**Background**

A purchasing group of police and fire services is tendering for a portable surveillance drone: a battery-powered multirotor with a camera. Crews will use it to photograph crash scenes, fires and search areas. It travels in a response vehicle beside other equipment. The services already own the cameras and the chargers.

**Goals**

- Lift a payload of 0.8 kg, made up of the camera and its pointing mount, at a take-off mass of 2.5 kg.
- Fly for 20 minutes without payload.
- Take sharp stills and send a live picture to the ground.
- Point the camera from 20° above level to straight down, and hold the horizon while the aircraft leans 20° either way.
- Come down under control, with the camera on, after any one motor fails.
- Let one action, with the body closed, cut power to every motor.

**Constraints**

- Volume: 100 aircraft a year.
- Camera: body 121 × 70 × 36 mm, lens 62 mm across and 75 mm long, together 535 g, with a 1/4-20 UNC tripod thread to ISO 1222.
- Supply: 14.8 V lithium packs, to suit the chargers.
- Packed, with camera and battery in place and rotors off: a locker of 600 × 400 × 370 mm. Only the rotors may need a tool.
- Ready to fly: at most 1.2 m across in any direction, rotors included.
- Landing: touchdown at 0.5 m/s with one side taking the load, counted as 55 N.
- Weather: dry, in full sun, with air up to 40 °C.
- Repair: the services' own workshops must be able to change a rotor, a motor or an arm with hand tools.
- Cost: the tender weighs price heavily. Aim for a works cost of €3,000 without the camera.

# The design

**What has to be lifted**

My parts list comes to about 2.76 kg with wires, an estimate until the first aircraft is weighed. I size for that mass, a weight of 27 N. For control I want about twice the weight in thrust, so each corner must give 14 N. That 14 N is the arm's load case. The landing gear's is 55 N on one side.

**Eight rotors on four arms**

Four single rotors are the cheapest layout, but one dead motor drops a corner. Eight motors solve that.

Eight rotors in a flat ring, held to 1.2 m overall, could be at most 332 mm across. They would sweep 0.69 m², against 0.52 m² for four stacked pairs of 406 mm, and would need about 13% less ideal power. They would also need eight arms, pivots and catches. The locker and the cost aim decide for four arms, each with a rotor above and one below.

The rotor axes stand 332 mm from the centre. Neighbouring 406 mm discs clear each other by 64 mm, and the aircraft measures 1,070 mm across its diagonal. The lower rotors are 381 mm.

If one motor stops, its corner and the opposite one can drop to 5 N each while the other two rise to 8.6 N. The lone rotor's 5 N takes at most about 0.15 N m, which is below its motor's peak, so this can serve to come down.

**Torque and flying time**

In hover the air moves down at √(6.8 / (2 × 1.225 × 0.129)) = 4.6 m/s, so the ideal power is 27 × 4.6 = 125 W. I assume 60% for the rotors and 60% for motors and drivers, which makes about 350 W from the battery. Each motor then gives 26 W at 2,550 rpm, or 0.10 N m. It can hold 0.13 N m.

Full thrust needs about 0.2 N m against a peak of 0.19, which gives only 14 × 0.19 / 0.2 = 13.3 N a pair. The 5 mm stator must grow taller, and 14 N be proved on a stand. Larger rotors would need still more torque.

The 5.4 Ah pack gives 64 Wh at 80% use. That is 11 minutes with the camera and about 18 without.

**Getting the arms into the locker**

Open, the pods cover 516 × 516 mm, too wide for the locker. Detachable arms would put six motor wires and two light wires through a field connector at every joint. Folding keeps the wires whole, with slack at each pivot.

The rear arms turn back 45°, then the front arms turn back 132° until their pods rest on the rear tubes. Each pivot lies 12 mm beside its tube's axis. Without that crank the rear pods would sit 41 mm apart, and they are 46 mm wide.

A front arm snaps into a fixed clip. A rear arm cannot have one, because the folded front arm lies in the same place. It gets a sprung saddle that lifts 2.5 mm and then clears the tube by 0.7 mm. With 33 N left on the tube after the frame gives a little, the saddle holds 33 × tan 28° × 47 mm = 0.8 N m. One motor's peak torque is 0.19 N m. An aluminium brace holds the upper plate down beside both springs.

**Arms and pods**

The arm is 7075 tube, 18 mm with a 0.4 mm wall. At the front clip it sees 14 × 261 / 95 mm³ = 38 MPa, and at the notch of a rear stop pin's hole about 3 × 14 × 282 / 95 = 125 MPa, against about 500. Carbon tube with a 1 mm wall would be heavier and dearer. The weak point is the thin wall under the clips, so the root fitting's plug runs 44 mm into the tube and backs it there.

Each pod has a nylon core that takes the tube and both motor plugs, inside a ribbed sleeve. A motor is held by three screws through the sleeve. Its shaft runs in two 4 × 9 × 4 bearings.

**Landing on one side**

Fixed legs fit the locker's width, so they do not fold. Two hoops of 6 mm hardened steel tube make all four legs, and aluminium skids join their feet. With 55 N on a skid's toe, 165 mm ahead of the front leg, the skid sees about 390 MPa at the leg's hole, against about 500; the notch there has still to be worked out. I estimate nearly 1,200 MPa in the hoops with the load at toe or heel, against about 1,300. That is too close for an estimate, so the legs' 0.4 and 0.3 mm walls must grow before a drop test.

**Holding the camera level**

The aircraft turns to aim sideways, so the mount needs only roll and tilt. Direct-drive motors would be smoother. Two metal-geared servos with spur gears are cheaper, and the cost aim decides.

Roll has to lift the cradle's weight sideways: 0.61 × 9.81 × 0.067 × sin 25° = 0.17 N m. The 3:1 stage gives 0.43 N m continuously. Tilt needs about 0.06 N m if the balance is 10 mm out, and 2:1 gives 0.28.

The tilt axis stands 124 mm above the ground. The lens reaches 88 mm from it, so it clears the ground when looking straight down. Four silicone isolators carry the mount, with a slack tie through each as a safety line. Two thumb screws release it.

**Power and wires**

Each of the two driver boards runs one motor in every pod, two upper and two lower. If a board fails, the other four rotors, each counted as half a pair, give 2 × 13.3 = 26.6 N, against 27 N of weight. That takes more than their continuous torque, so the aircraft must land at once. It may also leave nothing to steer with, so each motor must get a separate driver with its own fuse and supply leads; their room, mass and cost have to be worked out.

The main current passes through a pull-out key under the tail, reached with the canopy shut. It hangs less than 90 mm from the lower blades' path, so crews must stop the motors by the remote cut before they reach for it. It still needs a guard that keeps hands out of the blades. The compass and satellite antenna stand 25 mm above the deck, away from the heavy leads. Video leaves at 5.8 GHz and control uses 2.4 GHz. The drivers sit over vents in the upper plate.

**Processes at 100 a year**

Most brackets, clips and fittings are sintered nylon, which needs no tooling and allows cranked and hollow shapes. Bores that locate bearings, bushes or pins are reamed afterwards. Plates are routed from 2 mm phenolic laminate. The canopy is vacuum-formed over one tool, so its sides need draft.

Only the rotors justify injection moulds: 400 of each hand a year, plus spares. Motor parts are turned and milled for true bearing seats.

**Assembly and repair**

Posts, brace, saddles, power board and battery tray go on the upper plate first. The finished arms slide onto their posts from below and the bottom plate closes them in. Landing gear, drivers, flight controller and camera mount follow. Battery, canopy and rotors come next, and the key goes in last.

A motor is held by three screws and joined by a plug inside the pod. Its lead must be longer for the plug to be reached: about 24 mm lets the motor rise only 3 mm, and its foot sits 8.5 mm deep in the sleeve. The slack must be tied clear of the turning shaft end, and the light's legs must make way, as they leave the plug only 4.5 mm to draw out. An arm is a bonded unit, and changing it means taking off the bottom plate with the legs.

**Check against the brief**

- Payload 0.8 kg: to be tested. Thrust is about 2.1 times the weight at 14 N a pair, but 2.0 with the present motors.
- Take-off mass 2.5 kg: missed, at about 2.76 kg. Most of the excess is in the motors and the metal parts. Smaller motors would lack torque, and the pins, separate drivers, longer leads, taller stators and thicker legs will add more, so I have to ask the buyer for a higher limit once these are counted.
- 20 minutes without payload: missed, at about 18. The pack must hold 6.6 Ah at the same weight, for 18 × 6.6 / 5.4 = 22 minutes, because the efficiencies are assumed and the new parts add mass. Such dense cells have yet to be found, cost more and must still give the peak current.
- Sharp stills and live picture: to be tested. At 14 mm zoom a level picture takes in the front rotors, 84 mm above the lens axis, so the clear zoom range has to be worked out.
- Pointing: met in hover, 30° up to 100° down and 25° of roll each way. With the nose 20° down, the camera reaches only 10° above level. With the nose 20° up, it reaches only 80° down. The tilt must grow to 40° up and 110° down.
- One motor out: to be tested.
- One action cuts power: met, by the key, but not safely beside turning rotors until it has its guard.
- Camera size and thread: met. The 121 mm body stands between feet 124.6 mm apart, and the 1/4-20 screw enters 4.5 mm.
- 14.8 V supply: met, by four cells of 3.7 V.
- Locker: met, at 507 × 356 × 327 mm. Folded, the aircraft stands with battery and camera on; stripped of both, it may tip back.
- Tools for packing: met. Only the rotors need one, for 16 screws.
- 1.2 m across: met, at 1.07 m.
- Touchdown: to be tested. The hoops have little margin and need their thicker walls first.
- Sun and 40 °C: to be tested. The driver boards' regulators are the hot spot, and their heat under the closed canopy has to be worked out.
- Repair: met for rotors and whole arms. Missed for motors, because the short leads and the lights' legs keep the plugs from coming out. The legs are bonded and change as a set.
- €3,000: not costed; a priced parts list must settle it. The four arms, aluminium tube, sintered nylon, formed canopy and servos serve it.

The arm catches are detents, not locks, so a hard knock can fold an arm, and in flight that means a crash. Each open arm must be locked by a pin beside its tube, clear of the wires, that goes in and out by hand and can't shake loose.

I have yet to put the pins, drivers, leads, lights and pack into the model that follows, and the stators, leg walls, wider tilt and key guard too. Without the pins and the separate drivers I won't release it.

design.py (build123d, millimetres) builds the pieces and their assembly, and ends with product, the parts list, where each made piece names the folder of its shop programs. Its other words: bodies: what moves as one, the first standing still; joins: how the copies of a body hold; joints: a tree, each at 0 in the pose drawn; stops: copies that meet at the end of a range; couples: gears, screws, belts and cables; springs: their two ends; cables: drawn only; order: each copy with the way it comes from, and how far; show: about six seconds of the product at work; limbs: a latch, tab or flap that bends as part of its piece; yearly: how many are made in a year; spec: the ratings, loads, sizes and flows of such a product; drives: what moves each axis; tools: tool points with their payload; balances: it walks, flies, swims or balances. Part 1 of 3:

FILE: design.py
"""Eight-rotor camera aircraft: four folding arms, coaxial rotor pairs and a two-axis camera mount."""

import functools
import math

from build123d import *


# ---------------------------------------------------------------- airframe (heights from the arm plane; the nose points to -y)
ARM_PLANE = 256  # above the skids' underside
POD_RADIUS = 332  # centre of the body to a rotor axis
ARMS = {"front left": (-45, 1), "rear left": (45, 1), "rear right": (135, -1), "front right": (225, -1)}  # bearing, hand
FRONT_FOLD, REAR_FOLD = 132.15, 45  # a front pod then lies against the rear tube
ARM_D, ARM_WALL = 18, 0.4
ARM_FROM, ARM_TO = 42, POD_RADIUS - 4
GLUE = 0.1  # thickness of a bond line
PIVOT_AT, PIVOT_OFFSET = 29, 12  # along the arm, and beside it
GAP, PLATE_T = 12, 2  # the plates' inner faces lie GAP above and below the arm plane
DECK = GAP + PLATE_T
POST_D, POST_THREAD, SPIGOT_D, SPIGOT_L = 5.97, 8.5, 4.15, 1.5
SPACER_POSTS = [(0, -46), (8, 96), (-8, 96)]
BUSH_BORE, BUSH_D, BUSH_L, BUSH_FLANGE = 6, 8, 6, 12
KNUCKLE_D, KNUCKLE_HALF, CRANK_HALF, PLUG_L, PLUG_BORE = 15, 10.8, 8, 44, 14  # the plug backs the tube under either clip
PIN_AT, PIN_D, PIN_PLAY, STOP_PIN_L = 50, 3, 0.3, 28  # an ISO 2338 dowel through tube and root
STOP_PIN_RISE = 0.7  # it is pressed in so much above the middle, clear of the hoop and clamp under its slot
PIN_PRESS = 0.03  # a dowel's hole in nylon is reamed so much smaller
NOZZLE_D, CHANNEL_D, CHANNEL_R, NOZZLE_PLAY = 10, 7.5, 11, 0.4  # the wires' way out of an arm
CHANNEL_END, GROOVE_H, GROOVE_WALL, SLIT_W = 44, 6.8, 2.6, 3.4  # open to one side, so that leads with plugs are laid in
M2_CLEAR, M25_CLEAR, M3_CLEAR, CLINCH_HOLE, INSERT_HOLE = 2.4, 2.9, 3.4, 4.2, 4
PILOT_22, PILOT_29, CLEAR_29 = 1.7, 2.3, 3.1  # for thread-forming screws
PILOT_22_DEEP, PILOT_29_DEEP, INSERT_L = 7, 12, 5.7

FRONT_CLIP_AT, FRONT_CLIP_W, FRONT_CLIP_ROOT, FRONT_CLIP_BACK = 71, 28, -11.5, -17.5
FRONT_CLIP_BARB, FRONT_CLIP_BEND = 1.2, 4.8  # how far a leg gives, in millimetres and in degrees
FRONT_CLIP_SCREWS = [(x, (FRONT_CLIP_ROOT + FRONT_CLIP_BACK) / 2) for x in (-9, 5)]
REAR_CLIP_AT, REAR_CLIP_LIFT, SADDLE_L, SADDLE_W, SADDLE_LOW, SADDLE_VEE = 76, 2.5, 12, 26, 7.2, 28
SADDLE_RAMP = (8.5, 25)  # where it starts, and its angle
SADDLE_FLANGE = DECK + 2  # clear of the plate even as the frame gives, so that the spring bears on the tube
CLIP_PLAY, GUIDE_WALL, GUIDE_EARS, STEM_D, STEM_TOP = 0.3, 1.4, 13, 5, 34
SPRING_WIRE, SPRING_D, SPRING_COILS, SPRING_FREE, SPRING_FITTED, SPRING_SEAT = 1.2, 9, 7, 23.5, 16, 11  # 41 N as fitted
BRACE_Y, BRACE_POST_X, BRACE_HALF, BRACE_W, BRACE_H, BRACE_TIP = 48, 7, 41, 6, 8, 4  # holds the upper plate down against both springs
BRACE_SEAT, BRACE_FOOT, BRACE_RELIEF, BRACE_CORNER = 11, 5, 1.5, 1  # it bears in the middle and at its ends, and bridges the stop pins' slots
BRACE_TAB, BRACE_TAB_L, BRACE_TAB_LEAD, BRACE_TAB_ROOM = 3, 1.8, 0.5, 1.1  # its corners locate the brace in a round-cornered slot of the plate

CANOPY_HALF, CANOPY_HIGH, CANOPY_NOSE, CANOPY_WALL = 80, 59, 130, 1
CANOPY_CREST, CANOPY_FLANK, CANOPY_BACK = 25, 160, 290  # where it is highest; half-axes of its plan and its ridge toward the tail
CANOPY_BLUNT = 2.6  # exponent of its ridge toward the nose; 2 is an ellipse
CANOPY_SINK = 5  # its sections' centres lie this far under the rim, for draft
TAIL, TAIL_HALF, CORNER, CORNER_HALF, TAIL_DRAFT = 112, 38, 72, 70, 3
CHIN_DEEP, CHIN_FROM, CHIN_CLEAR, CHIN_WALL = 31, 73, 17, 1
CHIN_SCREWS = [(40, -78), (-40, -78), (0, -112)]
LUG_STATIONS, STUD_Z, LUG_LEAN, LUG_DEEP, LUG_W, LUG_H = (-44, 24), 7, 13.4, 11, 12, 8.5
LUG_FEET = [(-7, y) for y in (-3.3, 3.3)]
STUD_D, STUD_HOLE, STUD_H, STUD_LEAD, LUG_PLAY = 5, 5.2, 1.7, 0.3, 0.15  # the canopy snaps over four studs
BOTTOM_HALF, BOTTOM_FRONT, BOTTOM_CORNER, BOTTOM_TAIL = 65, (57, -69), (58, 73), (36, 106)

# ---------------------------------------------------------------- pods (heights from a pod's middle)
POD_D, POD_HALF, SLEEVE_HALF, SLEEVE_WALL = 46, 37, 20.5, 1.2
SLEEVE_RIBS, RIB_W, RIB_H, RIB_HALF = 6, 6, 0.6, 17  # inside the sleeve, behind its screws
CORE_D, CORE_HALF, CORE_WALL = POD_D - 2 * (SLEEVE_WALL + RIB_H + GLUE), 12, 1
LIGHT_D, LIGHT_SEAT, LIGHT_HOLE, ARM_HOLE = 5, 17.5, 8, ARM_D + 0.5
SOCKET_D, SOCKET_FLOOR, POD_PIN_X, POD_PIN_D = ARM_D + 3, 1.5, -12.5, 2  # the arm's socket, and the two pins that clock it
POD_PLUG_X, LIGHT_SLOT = 8, (16.4, 2)  # the motor plugs' ends; the light's lead passes beside them
SPIDER_T, SPIDER_W, SPIDER_HUB, SPIDER_ARMS = 4, 4, 11, (60, 180, 300)
SPIDER_FILLET, SPIDER_THREAD, MOTOR_SCREW_Z = 3.5, 5.6, CORE_HALF + SPIDER_T / 2
SUNK_HEAD = 4.5  # of an M2 countersunk screw
BEARING_BORE, BEARING_D, BEARING_W, INNER_RING = 4, 9, 4, 5.6  # 684
BEARING_SEAT, BONDED_SEAT = BEARING_D - 0.01, BEARING_D + 0.02  # a light press fit; a slip fit for retaining compound
TUBE_D, TUBE_TOP, TUBE_BORE, INNER_BEARING = 12, 30.5, 7.6, 13
STATOR_D, STATOR_Z, STATOR_H, STATOR_SLOTS = 41, 24, 5, 24
LEDGE_D, LEDGE_T = 14, 1  # the stator's stop on the tube
TOOTH_W, SLOT_MOUTH, STATOR_YOKE, COIL_W, COIL_L = 2, 1.4, (11.6, 13), 3.3, 5.6  # laminations of 0.2
AIR_GAP, POLES, MAGNET_H = 0.3, 22, 6  # poles so narrow that the thin flux ring carries them
RING_FROM, RING_TO, RING_WALL = 21, 31.5, 0.8
CAP_SPIGOT, CAP_WEB, CAP_PAD_D, CAP_PAD, CAP_RIM, CAP_EDGE = 2, 1, 17, (33, 38), 21.3, 2.5
CAP_FILLET, CAP_BOSS_W = 2, 10  # inside the cap; an oblong boss takes the shaft and both screws
VENTS, VENT_FROM, VENT_TO, VENT_VANE, VENT_CORNER = 16, 11, 19, 1.6, 1.1
SHAFT_D, SHAFT_FIT, SHAFT_FROM, SHAFT_TO = 4, 0.02, 10, 52
COLLAR_D, COLLAR_T, COLLAR_ROOM = 5.5, 1, (6, 1.2)  # the shaft's stop on the cap, and its recess in the bracket
SPACER_T, CLIP_GROOVE, CLIP_T, END_FLOAT = 1, 3.2, 0.6, 0.15
BRACKET_L, BRACKET_W, BRACKET_NOTCH, BRACKET_H, BRACKET_TOP, BRACKET_FOOT = 24, 18, 3, 8, 2, (19, 8)
ROTOR_SCREWS = [(-6, 0), (6, 0)]
HUB_L, HUB_W, HUB_T = 24, 16, 4.2
PLATE_L, PLATE_W, CLAMP_T = 22, 14, 1.5  # spreads the screws' load on a rotor's hub
KEY_AT, KEY_D, KEY_POCKET = (3, 5.2), 1.6, (3.2, 1.3)  # a pin's head, which only the rotor made for that motor clears
HUB_Z = CAP_PAD[1] + BRACKET_H + HUB_T / 2
UPPER_D, LOWER_D, BLADE_EDGE, BLADE_WIDEST = 406, 381, 0.5, 46
AEROFOIL = (0.55, 1.65, 0.55)  # Bezier heights of the thickness from the nose on; it is greatest at a third of the chord
UPPER_HAND, LOWER_HAND = -1, 1  # clockwise and anticlockwise, seen from above
BLADE = [  # radius, leading edge, trailing edge, their heights, thickness, camber, and how much of the hub's oblong is left in the section
    (HUB_L / 2, HUB_W / 2, HUB_W / 2, 0, 0, HUB_T, 0, 1), (20, 8.4, 11, 0, -3, 3.8, 0.2, 0.65), (28, 10, 21, 0.3, -11, 2.6, 1, 0.2), (37, 12, 31, 0.4, -19, 1.8, 2.2, 0),
    (46, 12.5, 34, 0.4, -21.5, 1.6, 2.8, 0), (58, 12, 30.5, 0.4, -18, 1.55, 2.6, 0), (75, 11.5, 24.5, 0.4, -12.5, 1.5, 2.1, 0), (100, 10.5, 19.5, 0.3, -7.6, 1.4, 1.6, 0),
    (130, 9.5, 15, 0.2, -4.8, 1.25, 1.2, 0), (165, 8, 11, 0.2, -2.8, 1.05, 0.8, 0), (193, 6.5, 8, 0.2, -1.7, 0.9, 0.5, 0), (203, 4, 6, 0.2, -1.1, 0.85, 0.3, 0)]
ROTOR_BEARINGS = {"front left": (-20, -10), "rear left": (-25, -10), "rear right": (75, 65), "front right": (-20, 80)}  # upper and lower blades' directions

# ---------------------------------------------------------------- landing gear (heights from the floor)
LEG_D, LEG_BEND, LEG_SPLAY, LEG_FOOT, LEG_WAIST_Z = 6, 30, 19, 22, 116
FRONT_LEG_WALL, REAR_LEG_WALL = 0.4, 0.3  # the skids overhang further in front
HOOPS = {"front": (-19, 21.9, 15), "rear": (36, 28.1, 75)}  # y at the top, at the waist and at the foot
SKID_D, SKID_WALL, SKID_L, SKID_X, SKID_CAP, SKID_CORE_L = 12, 0.4, 300, 172, 2, 76
RAIL_X, RAIL_W, RAIL_H, RAIL_FROM, RAIL_TO = 21, 10, 9, -70, 51
RAIL_SCREWS, THUMB_Y, HOOK, HOOK_PLAY = (-28, 8, 44), 17, 4, 0.3
CATCH_Y, CATCH_W, CATCH_POST, CATCH_BAR, CATCH_DROP, CATCH_LIP = 30, 4.4, 2.5, 3.5, 1.4, (1.4, 1)  # a lipped hook for the release plate's tail

# ---------------------------------------------------------------- camera mount
STACK_Y, STACK_W, STACK_L, DAMPER_GAP, DAMPER_D, DAMPER_NECK = -27, 80, 70, 11, 13, 6  # centred over the mount's weight
DAMPERS = [(x, y) for x in (-32, 32) for y in (-26, 26)]
RELEASE_Z = -DECK - RAIL_H - PLATE_T  # undersides of the two damper plates
HANGER_Z = RELEASE_Z - DAMPER_GAP - PLATE_T
YOKE_Y, ROLL_Z, TILT_DROP, TILT = -28, -65, 67, 15
TILT_UP, TILT_DOWN = 30, 100  # from level
YOKE_D, YOKE_WALL, YOKE_HALF, YOKE_BEND, YOKE_FROM, BLOCK_NECK = 10, 0.5, 77, 40, 5, 12
YOKE_PIN_D, HUB_PIN_X, BLOCK_PIN_X, HUB_SOCKET_D = 2, 14.5, 19, 14  # dowels that clock the yoke's four joints
PIVOT_PLAY, PIVOT_SPACER_T = 1, 2  # between each boss and its bearing's wall; the spacer of an axis' fixed bearing
MODULE, GEAR_TEETH, ROLL_TEETH, TILT_TEETH, BACKLASH, GEAR_T, PINION_T = 1, 48, 16, 24, 0.04, 3, 5
GEAR_PILOT, GEAR_PCD, GEAR_HOLES = 12, 17, (6, 31, 9)  # lightening holes: count, circle, diameter
ROLL_CENTRES, TILT_CENTRES = (MODULE * (GEAR_TEETH + teeth) / 2 for teeth in (ROLL_TEETH, TILT_TEETH))  # each servo slides on its slotted ears to set the mesh
ROLL_SERVO_ANGLE, TILT_SERVO_ANGLE, ROLL_RANGE = 15, 30, 25
SERVO_L, SERVO_W, SERVO_AXIS, SERVO_UP, SERVO_DOWN, SERVO_COLLAR = 22.8, 12.2, 6.1, 6.8, 15.9, 10.8
SERVO_EARS, SERVO_EAR_T, SERVO_HOLES, SPLINE_D, SPLINE_TOP = 32.3, 2.5, (-19.2, 8.6), 4.8, 13.8
SPLINE_TEETH, SPLINE_DEEP, SPLINE_PLAY, SERVO_BOSS = 21, 0.3, 0.04, 6  # the servo's serration
PINION_Z, GEAR_Z = 11.3, 12  # above a servo's ears
HUB_FRONT, HUB_GEAR, HUB_BACK, HUB_HALF, BOSS_D = -9, 10, 17, 20, 24  # the roll hub, along y
CHEEK_X, CHEEK_T, CHEEK_FOOT, BLOCK_T, LIP_HOLE = 70.5, 3.5, 12, 11, 7.6
BRACKET_SCREWS = [(x, y) for x in (-15, 15) for y in (-7, 19)]
CAMERA_W, CAMERA_FRONT, CAMERA_BACK, CAMERA_LOW, CAMERA_TOP, CAMERA_X = 121, -10, 26, -35, 30, 1
TOP_COVER_Z, SEAM = CAMERA_TOP - 3.5, 0.6  # the joints of the camera's covers
LENS_X, LENS = 14, [(30, 0), (30, 5), (28.5, 5), (28.5, 11), (31, 12), (31, 30), (30, 31), (30, 34), (31, 35), (31, 44), (29, 45), (25, 45), (25, 59), (21.5, 60), (21.5, 75)]
BAYONET_D, BAYONET_LUG, BAYONET_T = 38, 1.7, 1.5  # Micro Four Thirds mount
TRAY_FRONT, TRAY_BACK, SHELF = -8, 24, (-68, -16, -38)
CHEEK_SCREWS = [(CHEEK_X - 4.2, y) for y in (-2, 17)]
TRIPOD = (LENS_X, 8)  # 1/4-20 UNC to ISO 1222

# ---------------------------------------------------------------- under the canopy
BOARD_T, BOARD_CORNER, BOARD_HOLE = 1.6, 2, 3.2
PACK_W, PACK_L, PACK_H, PACK_Y, STRAP_Y, STRAP_W = 68, 138, 25, 24, 20, 16
TRAY_Z, TRAY_T, TRAY_FOOT = 30, 1.6, 4.5
TRAY_LEGS = [(x * s, y) for x, y in ((24, -39), (31, 78)) for s in (1, -1)]
DRIVER_X, DRIVER_L, DRIVER_W = 51, 94, 28
DRIVER_HOLES = [(x, y) for x in (-10.5, 10.5) for y in (-43.5, 43.5)]
DRIVER_CHANNELS, DRIVER_PINS = (-32, -15.5, 15.5, 32), 11.7  # along the board; the plugs' pins across it
MR30_PITCH, XT30_PITCH, XT60_PITCH = 3.5, 5, 7.2  # pins of the Amass connectors
MR30_W, XT30_W, PAIR_T, PAIR_L, PAIR_GRIP, PAIR_PINS = 11.8, 10.2, 5.2, 20, 8, 1.5  # a mated pair of either, and its pins from the socket's end
XT60_W, XT60_T, XT60_L, XT60_NOSE, XT60_GRIP, XT60_FIT = 15.6, 8.2, 16, (13.4, 6, 7.5), 8, 0.04  # a socket; its plug's nose, what stays outside, and how tight it sits
POWER_Y, POWER_W, POWER_L, POWER_LIFT, SOCKET_Y, KEY_Y, KEY_TAB = 80, 52, 56, 3, 23, 3, 26
POWER_HOLES = [(x, y) for x in (-21, 21) for y in (-9, 19)]
POWER_OUTLETS = [(x, -23) for x in (-13.5, -7, 7, 13.5)]
PAYLOAD_PLUG = (16, 16, 6)  # a mated pair, half of it over the hanger plate's rear edge
WINDOW = (72, 26, 34)  # y, width, length: in both plates, for the arming key and the payload lead
CONTROL_Y, CONTROL_W, CONTROL_L, CONTROL_LIFT = -77, 52, 48, 8
CONTROL_HOLES = [(x, y) for x in (-21, 21) for y in (-19, 19)]
LIGHT_SOCKETS, POWER_LINK, PAYLOAD_SOCKET = [(22, -19), (22, 4), (-22, 4), (-22, -19)], (0, -10), (0, -15.5)
DRIVER_LINK, CONTROL_DRIVERS, CONTROL_POWER = (0, 43.6), [(12, 17), (-12, 17)], (0, 20)
COMPASS_LINK, RADIO_SOCKET, RADIO_HOLE = (-22, 0), (20, -6), 10
COMPASS_Y, COMPASS_W, COMPASS_L, COMPASS_LIFT = -77, 70, 26, 25
COMPASS_HOLES, PATCH = [(-30, 0), (30, 0)], 18
RADIO_Y, RADIO_SCREWS = -91, [(0, -11), (0, 11)]

UP, DOWN = (Align.CENTER, Align.CENTER, Align.MIN), (Align.CENTER, Align.CENTER, Align.MAX)
FLIP = Rot(180, 0, 0)


# ================================================================ places
def polar(r, angle):
    return r * math.cos(math.radians(angle)), r * math.sin(math.radians(angle))


def spot(place, *point):
    return tuple((place * Pos(*point)).position)


def way(place, *direction):
    return tuple(Vector(spot(place, *direction)) - place.position)


def frame(origin, x, z):
    return Plane(origin, x_dir=x, z_dir=z).location


def arm_turn(arm):
    return Rot(0, 0, ARMS[arm][0])


def pivot(arm):
    return spot(arm_turn(arm), PIVOT_AT, ARMS[arm][1] * PIVOT_OFFSET, 0)[:2]


def fold(arm):
    return ARMS[arm][1] * (FRONT_FOLD if "front" in arm else REAR_FOLD)


def folded(arm):
    """The place of an arm that is folded."""
    return Pos(*pivot(arm)) * Rot(0, 0, fold(arm)) * Pos(*pivot(arm)).inverse() * arm_turn(arm)


FRONT_ARMS, REAR_ARMS = [a for a in ARMS if "front" in a], [a for a in ARMS if "rear" in a]
PLAIN_POSTS, BRACE_POSTS = [pivot(a) for a in ARMS] + SPACER_POSTS, [(s * BRACE_POST_X, BRACE_Y) for s in (1, -1)]
POSTS = PLAIN_POSTS + BRACE_POSTS
FRONT_CLIPS = [arm_turn(a) * Pos(FRONT_CLIP_AT, 0, 0) * Rot(90 - 90 * ARMS[a][1], 0, 0) for a in FRONT_ARMS]
REAR_CLIPS = [arm_turn(a) * Pos(REAR_CLIP_AT, 0, 0) for a in REAR_ARMS]
CLIP_SCREWS = [spot(c, x, y, 0)[:2] for c in FRONT_CLIPS for x, y in FRONT_CLIP_SCREWS]
GUIDE_SCREWS = [spot(c, x, 0, 0)[:2] for c in REAR_CLIPS for x in (-GUIDE_EARS, GUIDE_EARS)]
RAIL_NUTS = [(s * RAIL_X, y) for s in (1, -1) for y in RAIL_SCREWS]
DRIVERS = [Rot(0, 0, turn) * Pos(DRIVER_X, 0, TRAY_Z + BOARD_T) * Rot(0, 180, 0) for turn in (0, 180)]  # switches down, plugs up with their mouths outward
DRIVER_SCREWS = [spot(d, x, y, 0)[:2] for d in DRIVERS for x, y in DRIVER_HOLES]
POWER_SCREWS = [(x, POWER_Y + y) for x, y in POWER_HOLES]
CONTROL_SCREWS = [(x, CONTROL_Y + y) for x, y in CONTROL_HOLES]
COMPASS_SCREWS = [(x, COMPASS_Y + y) for x, y in COMPASS_HOLES]
ROLL_SERVO = frame((polar(ROLL_CENTRES, ROLL_SERVO_ANGLE)[0], HUB_GEAR + GEAR_T + GEAR_Z, polar(ROLL_CENTRES, ROLL_SERVO_ANGLE)[1]), (1, 0, 0), (0, -1, 0))
TILT_SERVO = frame((CHEEK_X, *polar(TILT_CENTRES, 270 - TILT_SERVO_ANGLE)), (0, 0, -1), (1, 0, 0))


def outline(points, plane=Plane.XY):
    """A face through the points."""
    return plane * Face(Wire.make_polygon([Vector(*p) for p in points]))


def section(points):
    """A face through (radius, height) points, to be revolved about z."""
    return outline(points, Plane.XZ)


def bored(x, y, z, d, depth):
    """A round hole's room, from z upward, or downward if depth is negative."""
    return Solid.make_cylinder(d / 2, abs(depth), Plane((x, y, min(z, z + depth))))


# ================================================================ canopy and chin
def canopy_row(y, high, inset, blunt=2):
    """Half-width and height of the dome at y, from its sections' centre."""
    nose, half, top = CANOPY_NOSE - inset, CANOPY_HALF - inset, high + CANOPY_SINK - inset
    ridge, power = (nose + CANOPY_CREST, blunt) if y < CANOPY_CREST else (CANOPY_BACK, 2)
    return half * math.sqrt(1 - (y / (nose if y < 0 else CANOPY_FLANK - inset)) ** 2), top * (1 - abs((y - CANOPY_CREST) / ridge) ** power) ** (1 / power)


@functools.cache
def dome(high, inset=0.0, side=1):
    """The smooth body over (side 1) or under (side -1) the rim, lofted from the nose to beyond the tail."""
    stations = [-(CANOPY_NOSE - inset) * math.cos(math.radians(a)) for a in range(2, 162, 7)]
    wires = []
    for y in stations:
        half, top = canopy_row(y, high, inset, CANOPY_BLUNT if side > 0 else 2)
        points = [Vector(half * math.cos(t), y, side * (top * math.sin(t) - CANOPY_SINK)) for t in (k * math.pi / 12 for k in range(13))]
        rise = Vector(0, 0, side * top * math.pi / 12)
        arch = Edge.make_spline(points, [rise, -rise], parameters=list(range(13)), scale=False)
        wires.append(Wire([arch, Edge.make_line(points[-1], points[0])]))
    return Solid.make_loft(wires)


def tail_plan(inset):
    """The plan that cuts the tail and its two corners."""
    slant = math.atan2(TAIL - CORNER, CORNER_HALF - TAIL_HALF)
    x, y, far = TAIL_HALF - inset * math.tan(slant / 2), TAIL - inset, CANOPY_HALF + 20
    side = [(x, y), (far, y - (far - x) * math.tan(slant)), (far, -CANOPY_NOSE - 20)]
    return side + [(-x, y) for x, y in reversed(side)]


@functools.cache
def canopy_body(inset=0.0, low=0.0):
    top = CANOPY_HIGH + 5
    lean = math.tan(math.radians(TAIL_DRAFT))
    cutter = Solid.make_loft([outline(tail_plan(inset + z * lean), Plane.XY.offset(z)).outer_wire() for z in (low, top)], ruled=True)
    return (dome(CANOPY_HIGH, inset) & cutter).solids()[0]


@functools.cache
def lug_places():
    """Where the canopy's four studs stand, with x pointing out of the wall in plan."""
    places = []
    for y in LUG_STATIONS:
        point, normal = max(canopy_body().find_intersection_points(Axis((0, y, STUD_Z), (1, 0, 0))), key=lambda hit: hit[0].X)
        bearing = round(math.degrees(math.atan2(normal.Y, normal.X)))
        places += [Pos(s * round(point.X, 2), y, GAP + STUD_Z) * Rot(0, 0, bearing if s > 0 else 180 - bearing) for s in (1, -1)]
    return places


LUG_AXIS = Rot(0, 90 - LUG_LEAN, 0)  # in a lug: z along its stud, x down the wall
LUG_SEAT = LUG_AXIS * Pos(0, 0, -CANOPY_WALL - LUG_PLAY)


def make_canopy():
    with BuildPart() as canopy:
        add(canopy_body())
        add(canopy_body(CANOPY_WALL, -1), mode=Mode.SUBTRACT)
        with Locations(*[Pos(0, 0, -GAP) * place * LUG_AXIS for place in lug_places()]):
            Cylinder(STUD_HOLE / 2, 6, mode=Mode.SUBTRACT)
    return canopy.part


def make_canopy_lug():
    """The canopy's wall rides down the stud's ramp and drops over it; fingers spread the rim to lift it off."""
    foot, r = DECK - GAP - STUD_Z, STUD_D / 2
    with BuildPart() as lug:
        with Locations((0, 0, foot)):
            Box(LUG_DEEP, LUG_W, LUG_H, align=(Align.MAX, Align.CENTER, Align.MIN))
        chamfer(lug.edges().filter_by(Axis.Z).group_by(Axis.X)[-1], 3.4)
        fillet(lug.edges().filter_by(Axis.Z).group_by(Axis.X)[0], 2)
        with Locations(LUG_SEAT * Pos(0, 0, -0.8)):
            Box(30, 30, 10, align=UP, mode=Mode.SUBTRACT)
        with Locations(LUG_SEAT):
            Cylinder(3.4, 3, align=DOWN)
            Cylinder(r, STUD_H, align=UP)
        extrude(LUG_SEAT * outline([(-r - 0.1, STUD_LEAD), (r - 1, STUD_H), (-r - 0.1, STUD_H)], Plane.XZ), STUD_D, both=True, mode=Mode.SUBTRACT)
        with Locations(*[(x, y, foot) for x, y in LUG_FEET]):
            Cylinder(PILOT_22 / 2, PILOT_22_DEEP, align=UP, mode=Mode.SUBTRACT)
    return lug.part


def chin_plan(inset):
    near, tip = CHIN_FROM + inset, CHIN_CLEAR + inset * math.sqrt(2)
    side = [(near - tip, -near), (150 - tip, -150)]
    return side + [(-x, y) for x, y in reversed(side)]


def make_chin():
    """The fairing under the nose, between the front arms; it houses the data radio."""
    inset = 2.4
    with BuildPart() as chin:
        add(dome(CHIN_DEEP + inset, inset, -1))
        extrude(outline(chin_plan(0)), CHIN_DEEP + 5, dir=(0, 0, -1), mode=Mode.INTERSECT)
        room = dome(CHIN_DEEP + inset, inset + CHIN_WALL, -1) & Solid.extrude(outline(chin_plan(CHIN_WALL), Plane.XY.offset(1)), (0, 0, -CHIN_DEEP - 5))
        add(room.cut(*[bored(x, y, 2, 6, -CHIN_DEEP - 5) for x, y in CHIN_SCREWS]), mode=Mode.SUBTRACT)
        with Locations(*CHIN_SCREWS):
            Cylinder(PILOT_22 / 2, PILOT_22_DEEP, align=DOWN, mode=Mode.SUBTRACT)
    return chin.part


# ================================================================ frame
def arc_slot(arm, along, width, beyond):
    """The arc in which a point of an arm's axis runs as the arm folds, longer by so much at each end."""
    (bearing, hand), radius = ARMS[arm], math.hypot(along - PIVOT_AT, PIVOT_OFFSET)
    start, more = bearing - hand * math.degrees(math.atan2(PIVOT_OFFSET, along - PIVOT_AT)), hand * math.degrees(beyond / radius)
    with BuildSketch() as slot:
        with BuildLine() as path:
            CenterArc(pivot(arm), radius, start - more, fold(arm) + 2 * more)
        SlotArc(path.edges()[0], width)
    return slot.sketch


def stop_slot(arm):
    """Its ends stop a rear arm's pin."""
    return arc_slot(arm, PIN_AT, PIN_D + 2 * PIN_PLAY, 0.04 - PIN_PLAY)


def make_upper_plate():
    inset = CANOPY_WALL + 1
    edge = lambda y: (round(canopy_row(y, CANOPY_HIGH, inset)[0], 1), y)
    tail = tail_plan(inset)[0]
    side = [edge(y) for y in (-122, -110, -95, -72, -45, -20, 5, 38, CORNER - 2)]
    with BuildPart() as plate:
        with BuildSketch():
            with BuildLine():
                for k in range(0, len(side) - 1, 2):
                    ThreePointArc(*side[k:k + 3])
                Polyline(side[-1], tail, (0, tail[1]))
                mirror(about=Plane.YZ)
                ThreePointArc(side[0], (0, inset + 1 - CANOPY_NOSE), (-side[0][0], side[0][1]))
            make_face()
            for arm in ARMS:
                add(arc_slot(arm, PIVOT_AT, NOZZLE_D + 2 * NOZZLE_PLAY, 0), mode=Mode.SUBTRACT)
            add([stop_slot(arm) for arm in REAR_ARMS], mode=Mode.SUBTRACT)
            with Locations(*REAR_CLIPS):
                RectangleRounded(SADDLE_L + 2 * CLIP_PLAY, SADDLE_W + 2 * CLIP_PLAY, 1.8, mode=Mode.SUBTRACT)
            with Locations((56, 9), (-56, 9)):  # vents under the drivers
                RectangleRounded(14, 28, 6, mode=Mode.SUBTRACT)
            with Locations((0, WINDOW[0])):
                RectangleRounded(*WINDOW[1:], 6, mode=Mode.SUBTRACT)
            with Locations((RADIO_SOCKET[0], CONTROL_Y + RADIO_SOCKET[1])):
                Circle(RADIO_HOLE / 2, mode=Mode.SUBTRACT)
            with Locations((0, BRACE_Y)):
                RectangleRounded(BRACE_TAB + BRACE_TAB_ROOM, BRACE_W + BRACE_TAB_ROOM, 1.6, mode=Mode.SUBTRACT)
        extrude(amount=PLATE_T)
        lugs = [spot(place, x, y, 0)[:2] for place in lug_places() for x, y in LUG_FEET]
        with Locations(*CLIP_SCREWS):
            Hole(CLEAR_29 / 2)
        with Locations(*COMPASS_SCREWS, *[(x, RADIO_Y + y) for x, y in RADIO_SCREWS]):
            Hole(M3_CLEAR / 2)
        with Locations(*POSTS, *POWER_SCREWS, *CONTROL_SCREWS, *TRAY_LEGS):
            Hole(CLINCH_HOLE / 2)
        with Locations(*GUIDE_SCREWS, *CHIN_SCREWS, *lugs):
            Hole(M2_CLEAR / 2)
    return plate.part


def make_bottom_plate():
    with BuildPart() as plate:
        with BuildSketch():
            with BuildLine():
                Line((0, BOTTOM_FRONT[1]), BOTTOM_FRONT)
                ThreePointArc(BOTTOM_FRONT, (BOTTOM_HALF, 0), BOTTOM_CORNER)
                Polyline(BOTTOM_CORNER, BOTTOM_TAIL, (0, BOTTOM_TAIL[1]))
                mirror(about=Plane.YZ)
            make_face()
            with Locations((0, WINDOW[0])):
                RectangleRounded(*WINDOW[1:], 6, mode=Mode.SUBTRACT)
            add([stop_slot(arm) for arm in REAR_ARMS], mode=Mode.SUBTRACT)
        extrude(amount=PLATE_T)
        with Locations(*CLIP_SCREWS):
            Hole(CLEAR_29 / 2)
        with Locations(*POSTS, *RAIL_NUTS):
            Hole(CLINCH_HOLE / 2)
        with Locations(*GUIDE_SCREWS[::2]):
            Hole(5 / 2)  # a driver reaches the clip guides' inner screws through these
    return plate.part


def make_post():
    """Its spigots stand in the plates, so that the screws carry no shear."""
    r, spigot, end = POST_D / 2, SPIGOT_D / 2, GAP + SPIGOT_L
    half = [(r, GAP - 0.2), (r - 0.2, GAP), (spigot, GAP), (spigot, end - 0.2), (spigot - 0.2, end), (2.5 / 2, end)]
    with BuildPart() as post:
        revolve(section(half + [(x, -z) for x, z in reversed(half)]))
        with Locations(Pos(0, 0, end), FLIP * Pos(0, 0, end)):
            Cylinder(3 / 2, POST_THREAD, align=DOWN, mode=Mode.SUBTRACT)  # M3
    return post.part


def make_left_root():
    """The cranked fitting that is bonded and pinned in an arm. The leads lie in its groove, walled off from the pin, and leave upward through the nozzle."""
    r, plug, end = ARM_D / 2, ARM_D / 2 - ARM_WALL - GLUE, ARM_FROM + PLUG_L
    with BuildPart() as root:
        revolve(outline([(PIVOT_AT - 7, 0), (PIVOT_AT - 7, 3.5), (PIVOT_AT - 1.5, r), (ARM_FROM, r), (ARM_FROM, plug), (end - 1, plug), (end, plug - 0.6), (end, 0)]), Axis.X)
        extrude(outline([(PIVOT_AT - 6, PIVOT_OFFSET), (PIVOT_AT - 4, 2), (ARM_FROM - 1, 2), (PIVOT_AT + 5, PIVOT_OFFSET + 4)]), CRANK_HALF, both=True)
        with Locations((PIVOT_AT, PIVOT_OFFSET)):
            Cylinder(KNUCKLE_D / 2, 2 * KNUCKLE_HALF)
        with Locations((PIVOT_AT, 0)):
            Cylinder(NOZZLE_D / 2, DECK + 1, align=UP)
        chamfer(root.faces().sort_by(Axis.Z)[-1].edges(), 0.3)
        with Locations((PIVOT_AT, PIVOT_OFFSET)):
            Cylinder(BUSH_D / 2, 2 * GAP, mode=Mode.SUBTRACT)
        chamfer([e for e in root.edges().filter_by(GeomType.CIRCLE) if abs(e.radius - BUSH_D / 2) < 0.01], 0.3)
        with BuildLine(Plane.XZ) as channel:
            Line((CHANNEL_END, 0), (PIVOT_AT + CHANNEL_R, 0))
            CenterArc((PIVOT_AT + CHANNEL_R, CHANNEL_R), CHANNEL_R, 270, -90)
            Line((PIVOT_AT, CHANNEL_R), (PIVOT_AT, DECK + 2))
        with BuildSketch(Plane.YZ.offset(CHANNEL_END)):
            Circle(CHANNEL_D / 2)
            Rectangle(r + 1, SLIT_W, align=(Align.MAX, Align.CENTER))
        sweep(path=channel.line, mode=Mode.SUBTRACT)
        groove = [(ARM_FROM - 4, -r - 1), (ARM_FROM - 4, 0), (CHANNEL_END, 0), (PIN_AT - 1, -GROOVE_WALL), (end, -GROOVE_WALL), (end, -r - 1)]
        extrude(outline(groove), GROOVE_H / 2, both=True, mode=Mode.SUBTRACT)
        revolve(outline([(PIN_AT + 4, 0), (PIN_AT + 4, 4), (PIN_AT + 6, PLUG_BORE / 2), (end, PLUG_BORE / 2), (end, 0)]), Axis.X, mode=Mode.SUBTRACT)
        with Locations((PIN_AT, 0)):
            Cylinder((PIN_D - PIN_PRESS) / 2, ARM_D, mode=Mode.SUBTRACT)
    return root.part


def make_right_root():
    with BuildPart() as root:
        add(mirror(make_left_root(), Plane.XZ, mode=Mode.PRIVATE))
    return root.part


def make_arm_tube():
    with BuildPart() as tube:
        with BuildSketch(Plane.YZ):
            Circle(ARM_D / 2)
            Circle(ARM_D / 2 - ARM_WALL, mode=Mode.SUBTRACT)
        extrude(amount=ARM_TO - ARM_FROM)
        with Locations((PIN_AT - ARM_FROM, 0)):
            Cylinder(PIN_D / 2, 2 * ARM_D, mode=Mode.SUBTRACT)
        with Locations((POD_RADIUS + POD_PIN_X - ARM_FROM, 0)):
            Cylinder(POD_PIN_D / 2, 2 * ARM_D, mode=Mode.SUBTRACT)  # parallel to the other, so that the rotor axes stand upright
    return tube.part


def make_front_clip():
    """A block between the plates that stops the open arm. The tube spreads its two tapered legs with 50 N or more each, and their barbs hold 1.5 N m at the pivot."""
    seat, barb = ARM_D / 2 + 0.05, ARM_D / 2 - FRONT_CLIP_BARB
    half = [(FRONT_CLIP_BACK, GAP), (FRONT_CLIP_ROOT - 0.6, GAP), (FRONT_CLIP_ROOT, 11.4), (0, 10.7), (7.5, 9.8), (7.5, 9), (math.sqrt(seat ** 2 - barb ** 2), barb),
            (2.2, seat - 0.1), (0, seat), (FRONT_CLIP_ROOT + 0.8, 8.35), (FRONT_CLIP_ROOT, 7.6), (FRONT_CLIP_ROOT, 6.4), (-7.4, 5.6), (-6.8, 4)]
    with BuildPart() as clip:
        extrude(outline(half + [(y, -z) for y, z in reversed(half)], Plane.YZ), FRONT_CLIP_W / 2, both=True)
        with BuildSketch(Plane.YZ):
            Circle(seat)
            Rectangle(2 * ARM_D, 12, mode=Mode.INTERSECT)
        extrude(amount=FRONT_CLIP_W, both=True, mode=Mode.SUBTRACT)
        with Locations(*FRONT_CLIP_SCREWS):
            Hole(PILOT_29 / 2)
    return clip.part


def make_rear_clip():
    """A saddle whose vee the spring presses on the tube: 0.8 N m at the pivot without friction, about 1.4 with it. The outer ramps let a passing arm push it up into the body.

    A slanted flank across each inner corner bears on a folded front tube in the same way, and keeps both arms of that side folded (1.3 and about 2.4 N m).
    """
    slope, roof = math.tan(math.radians(SADDLE_VEE)), ARM_D / 2 + 0.4
    apex = (ARM_D / 2 + 0.01) / math.cos(math.radians(SADDLE_VEE))
    vee = outline([(s * (apex - z) / slope, z) for s, z in ((1, SADDLE_LOW), (1, roof), (-1, roof), (-1, SADDLE_LOW))], Plane.YZ)
    ramp, rise = SADDLE_RAMP[0], (SADDLE_W / 2 + 1 - SADDLE_RAMP[0]) * math.tan(math.radians(SADDLE_RAMP[1]))
    with BuildPart() as clip:
        with BuildSketch(Plane.XY.offset(SADDLE_LOW)):
            RectangleRounded(SADDLE_L, SADDLE_W, 1.5)
        extrude(amount=SADDLE_FLANGE - SADDLE_LOW)
        with BuildSketch(Plane.XY.offset(SADDLE_FLANGE)):
            RectangleRounded(SADDLE_L + 4, SADDLE_W, 1.5)
        extrude(amount=2)
        for s in (1, -1):
            extrude(outline([(s * ramp, SADDLE_LOW), (s * (SADDLE_W / 2 + 1), SADDLE_LOW), (s * (SADDLE_W / 2 + 1), SADDLE_LOW + rise)], Plane.YZ), SADDLE_L, both=True, mode=Mode.SUBTRACT)
        for tube in (Pos(), *[place.inverse() * folded(arm) for place, arm in zip(REAR_CLIPS, FRONT_ARMS)]):
            extrude(tube * vee, 2 * REAR_CLIP_AT, both=True, mode=Mode.SUBTRACT)
        with Locations((0, 0, SPRING_SEAT)):
            Cylinder(SPRING_D / 2 + 0.3, DECK, align=UP, mode=Mode.SUBTRACT)
            Cylinder(STEM_D / 2, STEM_TOP + 0.5 - SPRING_SEAT, align=UP)
        chamfer(clip.faces().sort_by(Axis.Z)[-1].edges(), 0.5)
    return clip.part


def make_clip_guide():
    """Seats the spring, and guides the saddle's stem far enough above the plate that it cannot cock."""
    length, width, roof = SADDLE_L + 4 + 2 * CLIP_PLAY, SADDLE_W + 2 * CLIP_PLAY, SADDLE_FLANGE - DECK + 2 + REAR_CLIP_LIFT
    seat = SPRING_SEAT + SPRING_FITTED - DECK
    with BuildPart() as guide:
        with BuildSketch():
            RectangleRounded(length + 2 * GUIDE_WALL, width + 2 * GUIDE_WALL, 3)
            SlotCenterToCenter(2 * GUIDE_EARS, 6)
        extrude(amount=roof + GUIDE_WALL)
        Cylinder(SPRING_D / 2 + 0.4 + GUIDE_WALL, seat + 2, align=UP)
        Cylinder(STEM_D / 2 + CLIP_PLAY + GUIDE_WALL, STEM_TOP - DECK, align=UP)
        with BuildSketch():
            RectangleRounded(length, width, 1.8)
        extrude(amount=roof, mode=Mode.SUBTRACT)
        Cylinder(SPRING_D / 2 + 0.4, seat, align=UP, mode=Mode.SUBTRACT)
        Hole(STEM_D / 2 + CLIP_PLAY)
        with Locations((-GUIDE_EARS, 0), (GUIDE_EARS, 0)):
            Hole(PILOT_22 / 2)
    return guide.part


def make_clip_spring():  # the coil's room
    return ring(SPRING_D - 2 * SPRING_WIRE, SPRING_D, SPRING_FITTED)


def make_clip_brace():
    """A beam on two posts, whose feet stand on the upper plate beside the clip guides: the folding arms leave no room for posts there."""
    toe = BRACE_HALF - BRACE_FOOT
    half = [(BRACE_SEAT, 0), (BRACE_SEAT + BRACE_RELIEF, BRACE_RELIEF), (toe - BRACE_RELIEF, BRACE_RELIEF), (toe, 0), (BRACE_HALF, 0), (BRACE_HALF, BRACE_TIP), (BRACE_SEAT, BRACE_H)]
    with BuildPart() as brace:
        extrude(outline(half + [(-x, z) for x, z in reversed(half)], Plane.XZ), BRACE_W / 2, both=True)
        fillet(brace.edges().filter_by(Axis.Y), BRACE_CORNER)
        Box(BRACE_TAB, BRACE_W, BRACE_TAB_L, align=DOWN)
        chamfer(brace.edges().filter_by(Axis.Y).group_by(Axis.Z)[0], BRACE_TAB_LEAD)
        with Locations((BRACE_POST_X, 0, BRACE_H), (-BRACE_POST_X, 0, BRACE_H)):
            Hole(M3_CLEAR / 2)
    return brace.part


def make_battery_tray():
    """Carries the pack over the wiring, and the two motor drivers on its wings."""
    half, front, back = PACK_W / 2 + 0.3, PACK_Y - PACK_L / 2 - 0.3, PACK_Y + PACK_L / 2 + 0.3
    with BuildPart() as tray:
        with BuildSketch(Plane.XY.offset(TRAY_Z)):
            with Locations((0, PACK_Y)):
                RectangleRounded(2 * half + 4.6, back - front + 4.6, 2)
        extrude(amount=TRAY_T + 5)
        with Locations((0, PACK_Y, TRAY_Z + TRAY_T)):
            Box(2 * half, back - front, 6, align=UP, mode=Mode.SUBTRACT)
        with Locations(*[(s * (PACK_W / 2 + 0.45), STRAP_Y, TRAY_Z) for s in (1, -1)]):
            Box(1.1, STRAP_W + 1, 10, align=UP, mode=Mode.SUBTRACT)
        with BuildSketch(Plane.XY.offset(TRAY_Z)):
            for y, length in ((-8.5, 31), (45, 24), (POWER_Y - 1, 22)):
                with Locations((0, y)):
                    RectangleRounded(52, length, 5)
        extrude(amount=TRAY_T, mode=Mode.SUBTRACT)
        for y in sorted({round(y, 1) for x, y in DRIVER_SCREWS}):
            with BuildSketch(Plane.XY.offset(TRAY_Z + 0.5)):
                with Locations((45, y), (-45, y)):
                    SlotOverall(39, 5.6)
            extrude(amount=-PILOT_22_DEEP - 0.5)
        with Locations((DRIVER_X + 1, 0, TRAY_Z), (-DRIVER_X - 1, 0, TRAY_Z)):
            Box(DRIVER_W + 2.8, DRIVER_L + 8, 1, align=UP, mode=Mode.SUBTRACT)
        with Locations(*[(x, y, DECK) for x, y in TRAY_LEGS]):
            Cylinder(4.4, TRAY_Z - DECK + 0.5, align=UP)
        with Locations(*[(x, y, TRAY_Z + TRAY_T) for x, y in TRAY_LEGS]):  # screwed from above, so that it lifts off the power board
            CounterBoreHole(M3_CLEAR / 2, 3.2, TRAY_Z + TRAY_T - DECK - TRAY_FOOT, TRAY_Z)
        with Locations(*DRIVER_SCREWS):
            Cylinder(PILOT_22 / 2, TRAY_Z + 1, align=UP, mode=Mode.SUBTRACT)
    return tray.part


def board(width, length, *drilling):
    """A bare board; each drilling is a list of places and a diameter."""
    with BuildPart() as pcb:
        with BuildSketch():
            RectangleRounded(width, length, BOARD_CORNER)
            for places, d in drilling:
                with Locations(*places):
                    Circle(d / 2, mode=Mode.SUBTRACT)
        extrude(amount=BOARD_T)
    return pcb.part


def make_motor_driver():  # four three-phase stages
    pins = [y + k * MR30_PITCH for y in DRIVER_CHANNELS for k in (-1, 0, 1)] + [-XT30_PITCH / 2, XT30_PITCH / 2]
    return board(DRIVER_W, DRIVER_L, (DRIVER_HOLES, M2_CLEAR), ([(DRIVER_PINS, y) for y in pins], 1.9))


def make_power_board():
    return board(POWER_W, POWER_L, (POWER_HOLES, BOARD_HOLE), (POWER_OUTLETS, 3), ([(s * XT60_PITCH / 2, y) for s in (1, -1) for y in (SOCKET_Y, KEY_Y)], 4.5))


def make_flight_controller():
    return board(CONTROL_W, CONTROL_L, (CONTROL_HOLES, BOARD_HOLE))


def make_compass_board():
    return board(COMPASS_W, COMPASS_L, (COMPASS_HOLES, BOARD_HOLE))


# ================================================================ pod, motor and rotors
SLEEVE_SCREWS = [flip * Rot(0, 0, a) * Pos(POD_D / 2, 0, MOTOR_SCREW_Z) * Rot(0, 90, 0) for flip in (Rot(), FLIP) for a in SPIDER_ARMS]


def countersink():
    """The seat of an M2 countersunk screw whose head lies at z = 0."""
    return Solid.revolve(section([(0, 0.2), (SUNK_HEAD / 2 + 0.2, 0.2), (1, 1 - SUNK_HEAD / 2), (1, -3), (0, -3)]), 360, Axis.Z)


def make_pod_sleeve():
    """A thin skin whose ribs are bonded to the core, centre both motors and take their screws; the ribs' ends are ramps that lead these in."""
    skin, crest = POD_D / 2 - SLEEVE_WALL, POD_D / 2 - SLEEVE_WALL - RIB_H
    half = [(crest, RIB_HALF), (skin, RIB_HALF + RIB_H), (POD_D / 2, RIB_HALF + RIB_H)]
    with BuildPart() as sleeve:
        revolve(section(half + [(r, -z) for r, z in reversed(half)]))
        with BuildSketch():
            with PolarLocations(crest, SLEEVE_RIBS):
                Rectangle(RIB_W, RIB_W)
        extrude(amount=SLEEVE_HALF, both=True, mode=Mode.INTERSECT)
        with BuildSketch():
            Circle(POD_D / 2)
            Circle(skin, mode=Mode.SUBTRACT)
        extrude(amount=SLEEVE_HALF, both=True)
        Cylinder(ARM_HOLE / 2, POD_D, rotation=(0, -90, 0), align=UP, mode=Mode.SUBTRACT)
        Cylinder(LIGHT_HOLE / 2, POD_D, rotation=(0, 90, 0), align=UP, mode=Mode.SUBTRACT)
        with Locations(*SLEEVE_SCREWS):
            add(countersink(), mode=Mode.SUBTRACT)
    return sleeve.part

def make_pod_core():
    """Socket for the arm and seat for both motors, their plugs and the light."""
    r, stop, bore = CORE_D / 2, ARM_TO - POD_RADIUS, ARM_D / 2 + GLUE
    with BuildPart() as core:
        Cylinder(r + 1, 2 * CORE_HALF)
        Cylinder(r - CORE_WALL, 2 * CORE_HALF, mode=Mode.SUBTRACT)
        with Locations((stop - 0.5, 0, 0)):
            Box(2.6, CORE_D, 8)
        with Locations((stop + SOCKET_FLOOR, 0, 0)):
            Cylinder(SOCKET_D / 2, r, rotation=(0, -90, 0), align=UP)
        with Locations((LIGHT_SEAT, 0, 0)):
            Cylinder(LIGHT_HOLE / 2 + 1.2, r, rotation=(0, 90, 0), align=UP)
        with Locations(*[Rot(0, 0, a) * Pos(r, 0, 0) for a in SPIDER_ARMS[::2]]):
            Box(6, SPIDER_W, 2 * CORE_HALF)
        revolve(section([(0, -CORE_HALF), (r - 0.4, -CORE_HALF), (r, 0.4 - CORE_HALF), (r, CORE_HALF - 0.4), (r - 0.4, CORE_HALF), (0, CORE_HALF)]), mode=Mode.INTERSECT)
        revolve(outline([(stop, 0), (stop, bore), (3 - r, bore), (-r, bore + 0.5), (-r, 0)]), Axis.X, mode=Mode.SUBTRACT)
        with BuildSketch(Plane.YZ.offset(stop)):
            Rectangle(MR30_W + 2 * GLUE, 2 * PAIR_T + 4 * GLUE)
            Rectangle(*LIGHT_SLOT)
        extrude(amount=SOCKET_FLOOR, mode=Mode.SUBTRACT)
        with Locations((POD_PIN_X, 0, 0)):
            Cylinder(POD_PIN_D / 2, 2 * CORE_HALF, mode=Mode.SUBTRACT)
        Cylinder(LIGHT_D / 2 + GLUE, POD_D, rotation=(0, 90, 0), align=UP, mode=Mode.SUBTRACT)
    return core.part


def spider_outline():
    with BuildSketch() as spider:
        Circle(SPIDER_HUB / 2 + 0.5)
        with Locations(*[Rot(0, 0, a) for a in SPIDER_ARMS]):
            Rectangle(POD_D, SPIDER_W, align=(Align.MIN, Align.CENTER))
        fillet([v for v in spider.vertices() if abs(math.hypot(v.X, v.Y) - SPIDER_HUB / 2 - 0.5) < 0.01 and abs(v.Y) > 0.01], SPIDER_FILLET)
    return spider.sketch


def make_motor_base():
    """Three-armed foot with the tube that carries the stator and both bearings: the one under the bell is pressed in, the one in the foot is bonded."""
    seat, bonded, top, r = BEARING_SEAT / 2, BONDED_SEAT / 2, CORE_HALF + SPIDER_T, CORE_D / 2
    with BuildPart() as base:
        revolve(section([(bonded + 0.3, CORE_HALF), (r - 0.3, CORE_HALF), (r, CORE_HALF + 0.3), (r, top), (SPIDER_HUB / 2, top),
                         (SPIDER_HUB / 2, STATOR_Z - LEDGE_T), (LEDGE_D / 2, STATOR_Z - LEDGE_T), (LEDGE_D / 2, STATOR_Z),
                         (TUBE_D / 2, STATOR_Z), (TUBE_D / 2, TUBE_TOP - 0.3), (TUBE_D / 2 - 0.3, TUBE_TOP), (seat + 0.3, TUBE_TOP), (seat, TUBE_TOP - 0.3),
                         (seat, TUBE_TOP - BEARING_W), (TUBE_BORE / 2, TUBE_TOP - BEARING_W), (TUBE_BORE / 2, INNER_BEARING + BEARING_W),
                         (bonded, INNER_BEARING + BEARING_W), (bonded, CORE_HALF + 0.3)]))
        with BuildSketch():
            Circle(POD_D / 2)
            add(spider_outline(), mode=Mode.SUBTRACT)
        extrude(amount=top, mode=Mode.SUBTRACT)
        with Locations(*[Rot(0, 0, a) * Pos(r, 0, MOTOR_SCREW_Z) * Rot(0, 90, 0) for a in SPIDER_ARMS]):
            Cylinder(2 / 2, SPIDER_THREAD, align=DOWN, mode=Mode.SUBTRACT)  # M2
            Cylinder(1.6 / 2, SPIDER_THREAD + 1.5, align=DOWN, mode=Mode.SUBTRACT)
    return base.part


def make_flux_ring():
    with BuildPart() as flux:
        add(ring(POD_D - 2 * RING_WALL, POD_D, RING_TO - RING_FROM))
    return flux.part


def vent_outline():
    """One of the windows between the bell's vanes."""
    with BuildSketch() as vent:
        Circle(VENT_TO)
        Circle(VENT_FROM, mode=Mode.SUBTRACT)
        tip = VENT_VANE / 2 / math.sin(math.pi / VENTS)
        x, y = polar(POD_D, 180 / VENTS)
        Polygon((tip, 0), (tip + x, -y), (tip + x, y), align=None, mode=Mode.INTERSECT)
        fillet(vent.vertices().filter_by(lambda v: abs(v.Y) > 0.01), VENT_CORNER)
    return vent.sketch


def boss_outline():
    with BuildSketch() as boss:
        SlotOverall(CAP_PAD_D, CAP_BOSS_W)
    return boss.sketch


CAP_SPIGOT_R = POD_D / 2 - RING_WALL - 0.02


def make_bell_cap():
    r, nose, bore, pad, low = POD_D / 2, INNER_RING / 2, (SHAFT_D - SHAFT_FIT) / 2, CAP_PAD_D / 2, RING_TO - CAP_SPIGOT
    roof = POD_HALF - CAP_WEB
    with BuildPart() as cap:
        with BuildSketch(Plane.XZ):
            with BuildLine():
                Polyline((CAP_RIM, roof - CAP_FILLET), (CAP_RIM, low), (CAP_SPIGOT_R - 0.3, low), (CAP_SPIGOT_R, low + 0.3), (CAP_SPIGOT_R, RING_TO), (r, RING_TO),
                         (r, POD_HALF - CAP_EDGE), (r - CAP_EDGE, POD_HALF), (pad + 1, POD_HALF), (pad + 1, CAP_PAD[1]), (bore + 0.3, CAP_PAD[1]), (bore, CAP_PAD[1] - 0.3),
                         (bore, TUBE_TOP), (nose, TUBE_TOP), (nose, CAP_PAD[0] - CAP_FILLET))
                CenterArc((nose + CAP_FILLET, CAP_PAD[0] - CAP_FILLET), CAP_FILLET, 90, 90)
                Polyline((nose + CAP_FILLET, CAP_PAD[0]), (nose + CAP_FILLET, roof), (CAP_RIM - CAP_FILLET, roof))
                CenterArc((CAP_RIM - CAP_FILLET, roof - CAP_FILLET), CAP_FILLET, 0, 90)
            make_face()
        revolve()
        with BuildSketch(Plane.XY.offset(CAP_PAD[0])):
            add(boss_outline())
            Circle(nose + CAP_FILLET / 2, mode=Mode.SUBTRACT)
        extrude(amount=roof - CAP_PAD[0])
        fillet(cap.faces().filter_by(Plane.XY).filter_by_position(Axis.Z, roof - 0.1, roof + 0.1)[0].inner_wires()[0].edges(), CAP_FILLET)
        for k in range(VENTS):
            extrude(Rot(0, 0, 360 * k / VENTS) * vent_outline(), POD_HALF + 1, mode=Mode.SUBTRACT)
        with Locations(*ROTOR_SCREWS):
            Hole(2.5 / 2)  # M2.5
    return cap.part


GROOVE_W = CLIP_T + 0.1
GROOVE_TOP = INNER_BEARING - SPACER_T - END_FLOAT - CLIP_T + GROOVE_W


def make_motor_shaft():
    """Pressed into the cap as far as its collar, which sets the clip's groove and carries the thrust."""
    r, g, collar, seat = SHAFT_D / 2, CLIP_GROOVE / 2, COLLAR_D / 2, CAP_PAD[1]
    with BuildPart() as shaft:
        revolve(section([(0, SHAFT_FROM), (r - 0.3, SHAFT_FROM), (r, SHAFT_FROM + 0.3), (r, GROOVE_TOP - GROOVE_W), (g, GROOVE_TOP - GROOVE_W), (g, GROOVE_TOP),
                         (r, GROOVE_TOP), (r, seat), (collar, seat), (collar, seat + COLLAR_T), (r, seat + COLLAR_T), (r, SHAFT_TO - 0.3), (r - 0.3, SHAFT_TO), (0, SHAFT_TO)]))
    return shaft.part


def make_bearing_spacer():  # touches a bearing's inner ring only
    return ring(BEARING_BORE + 0.1, INNER_RING, SPACER_T)


def make_pivot_spacer():
    return ring(BEARING_BORE + 0.1, INNER_RING, PIVOT_SPACER_T)


KEY_HOLES = [(KEY_AT[0], s * KEY_AT[1]) for s in (1, -1)]  # for an upper and for a lower motor


def make_rotor_bracket():
    """A plate with notched corners on a narrow foot. Each bell is balanced with it, and each rotor on its own."""
    with BuildPart() as bracket:
        with BuildSketch():
            SlotOverall(*BRACKET_FOOT)
        extrude(amount=BRACKET_H - BRACKET_TOP)
        with BuildSketch(Plane.XY.offset(BRACKET_H - BRACKET_TOP)) as top:
            Rectangle(BRACKET_L, BRACKET_W - 2 * BRACKET_NOTCH)
            Rectangle(BRACKET_L - 2 * BRACKET_NOTCH, BRACKET_W)
            fillet(top.vertices().filter_by(lambda v: abs(v.X) < BRACKET_L / 2 - 1 and abs(v.Y) < BRACKET_W / 2 - 1), 1.6)
        extrude(amount=BRACKET_TOP)
        Hole((SHAFT_D + GLUE) / 2)
        with Locations(*ROTOR_SCREWS):
            Hole(M25_CLEAR / 2)
        Cylinder(COLLAR_ROOM[0] / 2, COLLAR_ROOM[1], align=UP, mode=Mode.SUBTRACT)
        with Locations(*KEY_HOLES):
            Hole(KEY_D / 2)
    return bracket.part


def make_rotor_plate():
    with BuildPart() as plate:
        with BuildSketch():
            SlotOverall(PLATE_L, PLATE_W)
            Circle((SHAFT_D + 0.4) / 2, mode=Mode.SUBTRACT)
            with Locations(*ROTOR_SCREWS):
                Circle(M25_CLEAR / 2, mode=Mode.SUBTRACT)
        extrude(amount=CLAMP_T)
    return plate.part


def even(rows, count):
    """Rows at even steps of the radius, on curves that pass through the given ones and never overshoot them; they leave the first one level."""
    steps = [b[0] - a[0] for a, b in zip(rows, rows[1:])]
    rates = [[(v - u) / h for u, v in zip(a, b)] for a, b, h in zip(rows, rows[1:], steps)]
    slopes = [[1] + [0] * (len(rows[0]) - 1), *([2 * p * q / (p + q) if p * q > 0 else 0 for p, q in zip(a, b)] for a, b in zip(rates, rates[1:])), rates[-1]]
    out = []
    for i in range(count):
        s, k = i * sum(steps) / (count - 1), 0
        while k < len(steps) - 1 and s > steps[k]:
            s, k = s - steps[k], k + 1
        t, h = s / steps[k], steps[k]
        out.append([(1 + 2 * t) * (1 - t) ** 2 * a + t * (1 - t) ** 2 * h * p + t * t * (3 - 2 * t) * b + t * t * (t - 1) * h * q for a, b, p, q in zip(rows[k], rows[k + 1], slopes[k], slopes[k + 1])])
    return out


def blade_rows(diameter):
    stretch = (diameter / 2 - BLADE_WIDEST) / (BLADE[-1][0] - BLADE_WIDEST)
    return even([(r if r <= BLADE_WIDEST else BLADE_WIDEST + (r - BLADE_WIDEST) * stretch, *rest) for r, *rest in BLADE], 28)


def blade_point(row, t, hand):
    """The point at t of the chord on a section's mean line; hand 1 turns anticlockwise."""
    r, lead, trail, z_lead, z_trail, _, camber, _ = row
    return Vector(r, hand * (lead - t * (lead + trail)), z_lead + t * (z_trail - z_lead) + 4 * camber * t * (1 - t))


def blade_section(row, hand):
    """An aerofoil with a round nose and a thin trailing edge, which fills out to the hub's oblong near the root."""
    _, lead, trail, z_lead, z_trail, thick, _, oblong = row
    chord = math.hypot(lead + trail, z_lead - z_trail)
    heights = [h + oblong * (thick - h) for h in (*[share * thick for share in AEROFOIL], BLADE_EDGE)]
    halves = [Vector(0, 0, h / 2 * chord / (lead + trail)) for h in heights]
    nose, tail = ((0.65 - 0.55 * oblong) * h / chord for h in heights[::3])
    start, middle, end = (blade_point(row, t, hand) for t in (0.75 * nose, (1 + 0.75 * (nose - tail)) / 2, 1 - 0.75 * tail))
    bow = middle * 2 - (start + end) / 2
    mean = [start, (start + bow * 2) / 3, (end + bow * 2) / 3, end]
    upper, lower = ([p + half * face for p, half in zip(mean, halves)] for face in (1, -1))
    ahead, behind = blade_point(row, -0.25 * nose, hand) - start, blade_point(row, 1 + 0.25 * tail, hand) - end
    return Wire([Edge.make_bezier(*upper), Edge.make_bezier(upper[3], upper[3] + behind, lower[3] + behind, lower[3]),
                 Edge.make_bezier(*lower[::-1]), Edge.make_bezier(lower[0], lower[0] + ahead, upper[0] + ahead, upper[0])])


KEY_POCKETS = [(s * KEY_AT[0], s * KEY_AT[1]) for s in (1, -1)]


def rotor(diameter, hand, seat):
    """Its seat is the hub's lower (-1) or upper (1) face."""
    wires = [blade_section(row, hand) for row in blade_rows(diameter)]
    with BuildPart() as prop:
        extrude(Face(wires[0]), HUB_L, dir=(-1, 0, 0))
        with PolarLocations(0, 2):
            add(Solid.make_loft(wires))
        Hole((SHAFT_D + GLUE) / 2)
        with Locations(*ROTOR_SCREWS):
            Hole(M25_CLEAR / 2)
        with Locations(*[(x, y, seat * HUB_T / 2) for x, y in KEY_POCKETS]):
            Cylinder(KEY_POCKET[0] / 2, 2 * KEY_POCKET[1], mode=Mode.SUBTRACT)
    return prop.part
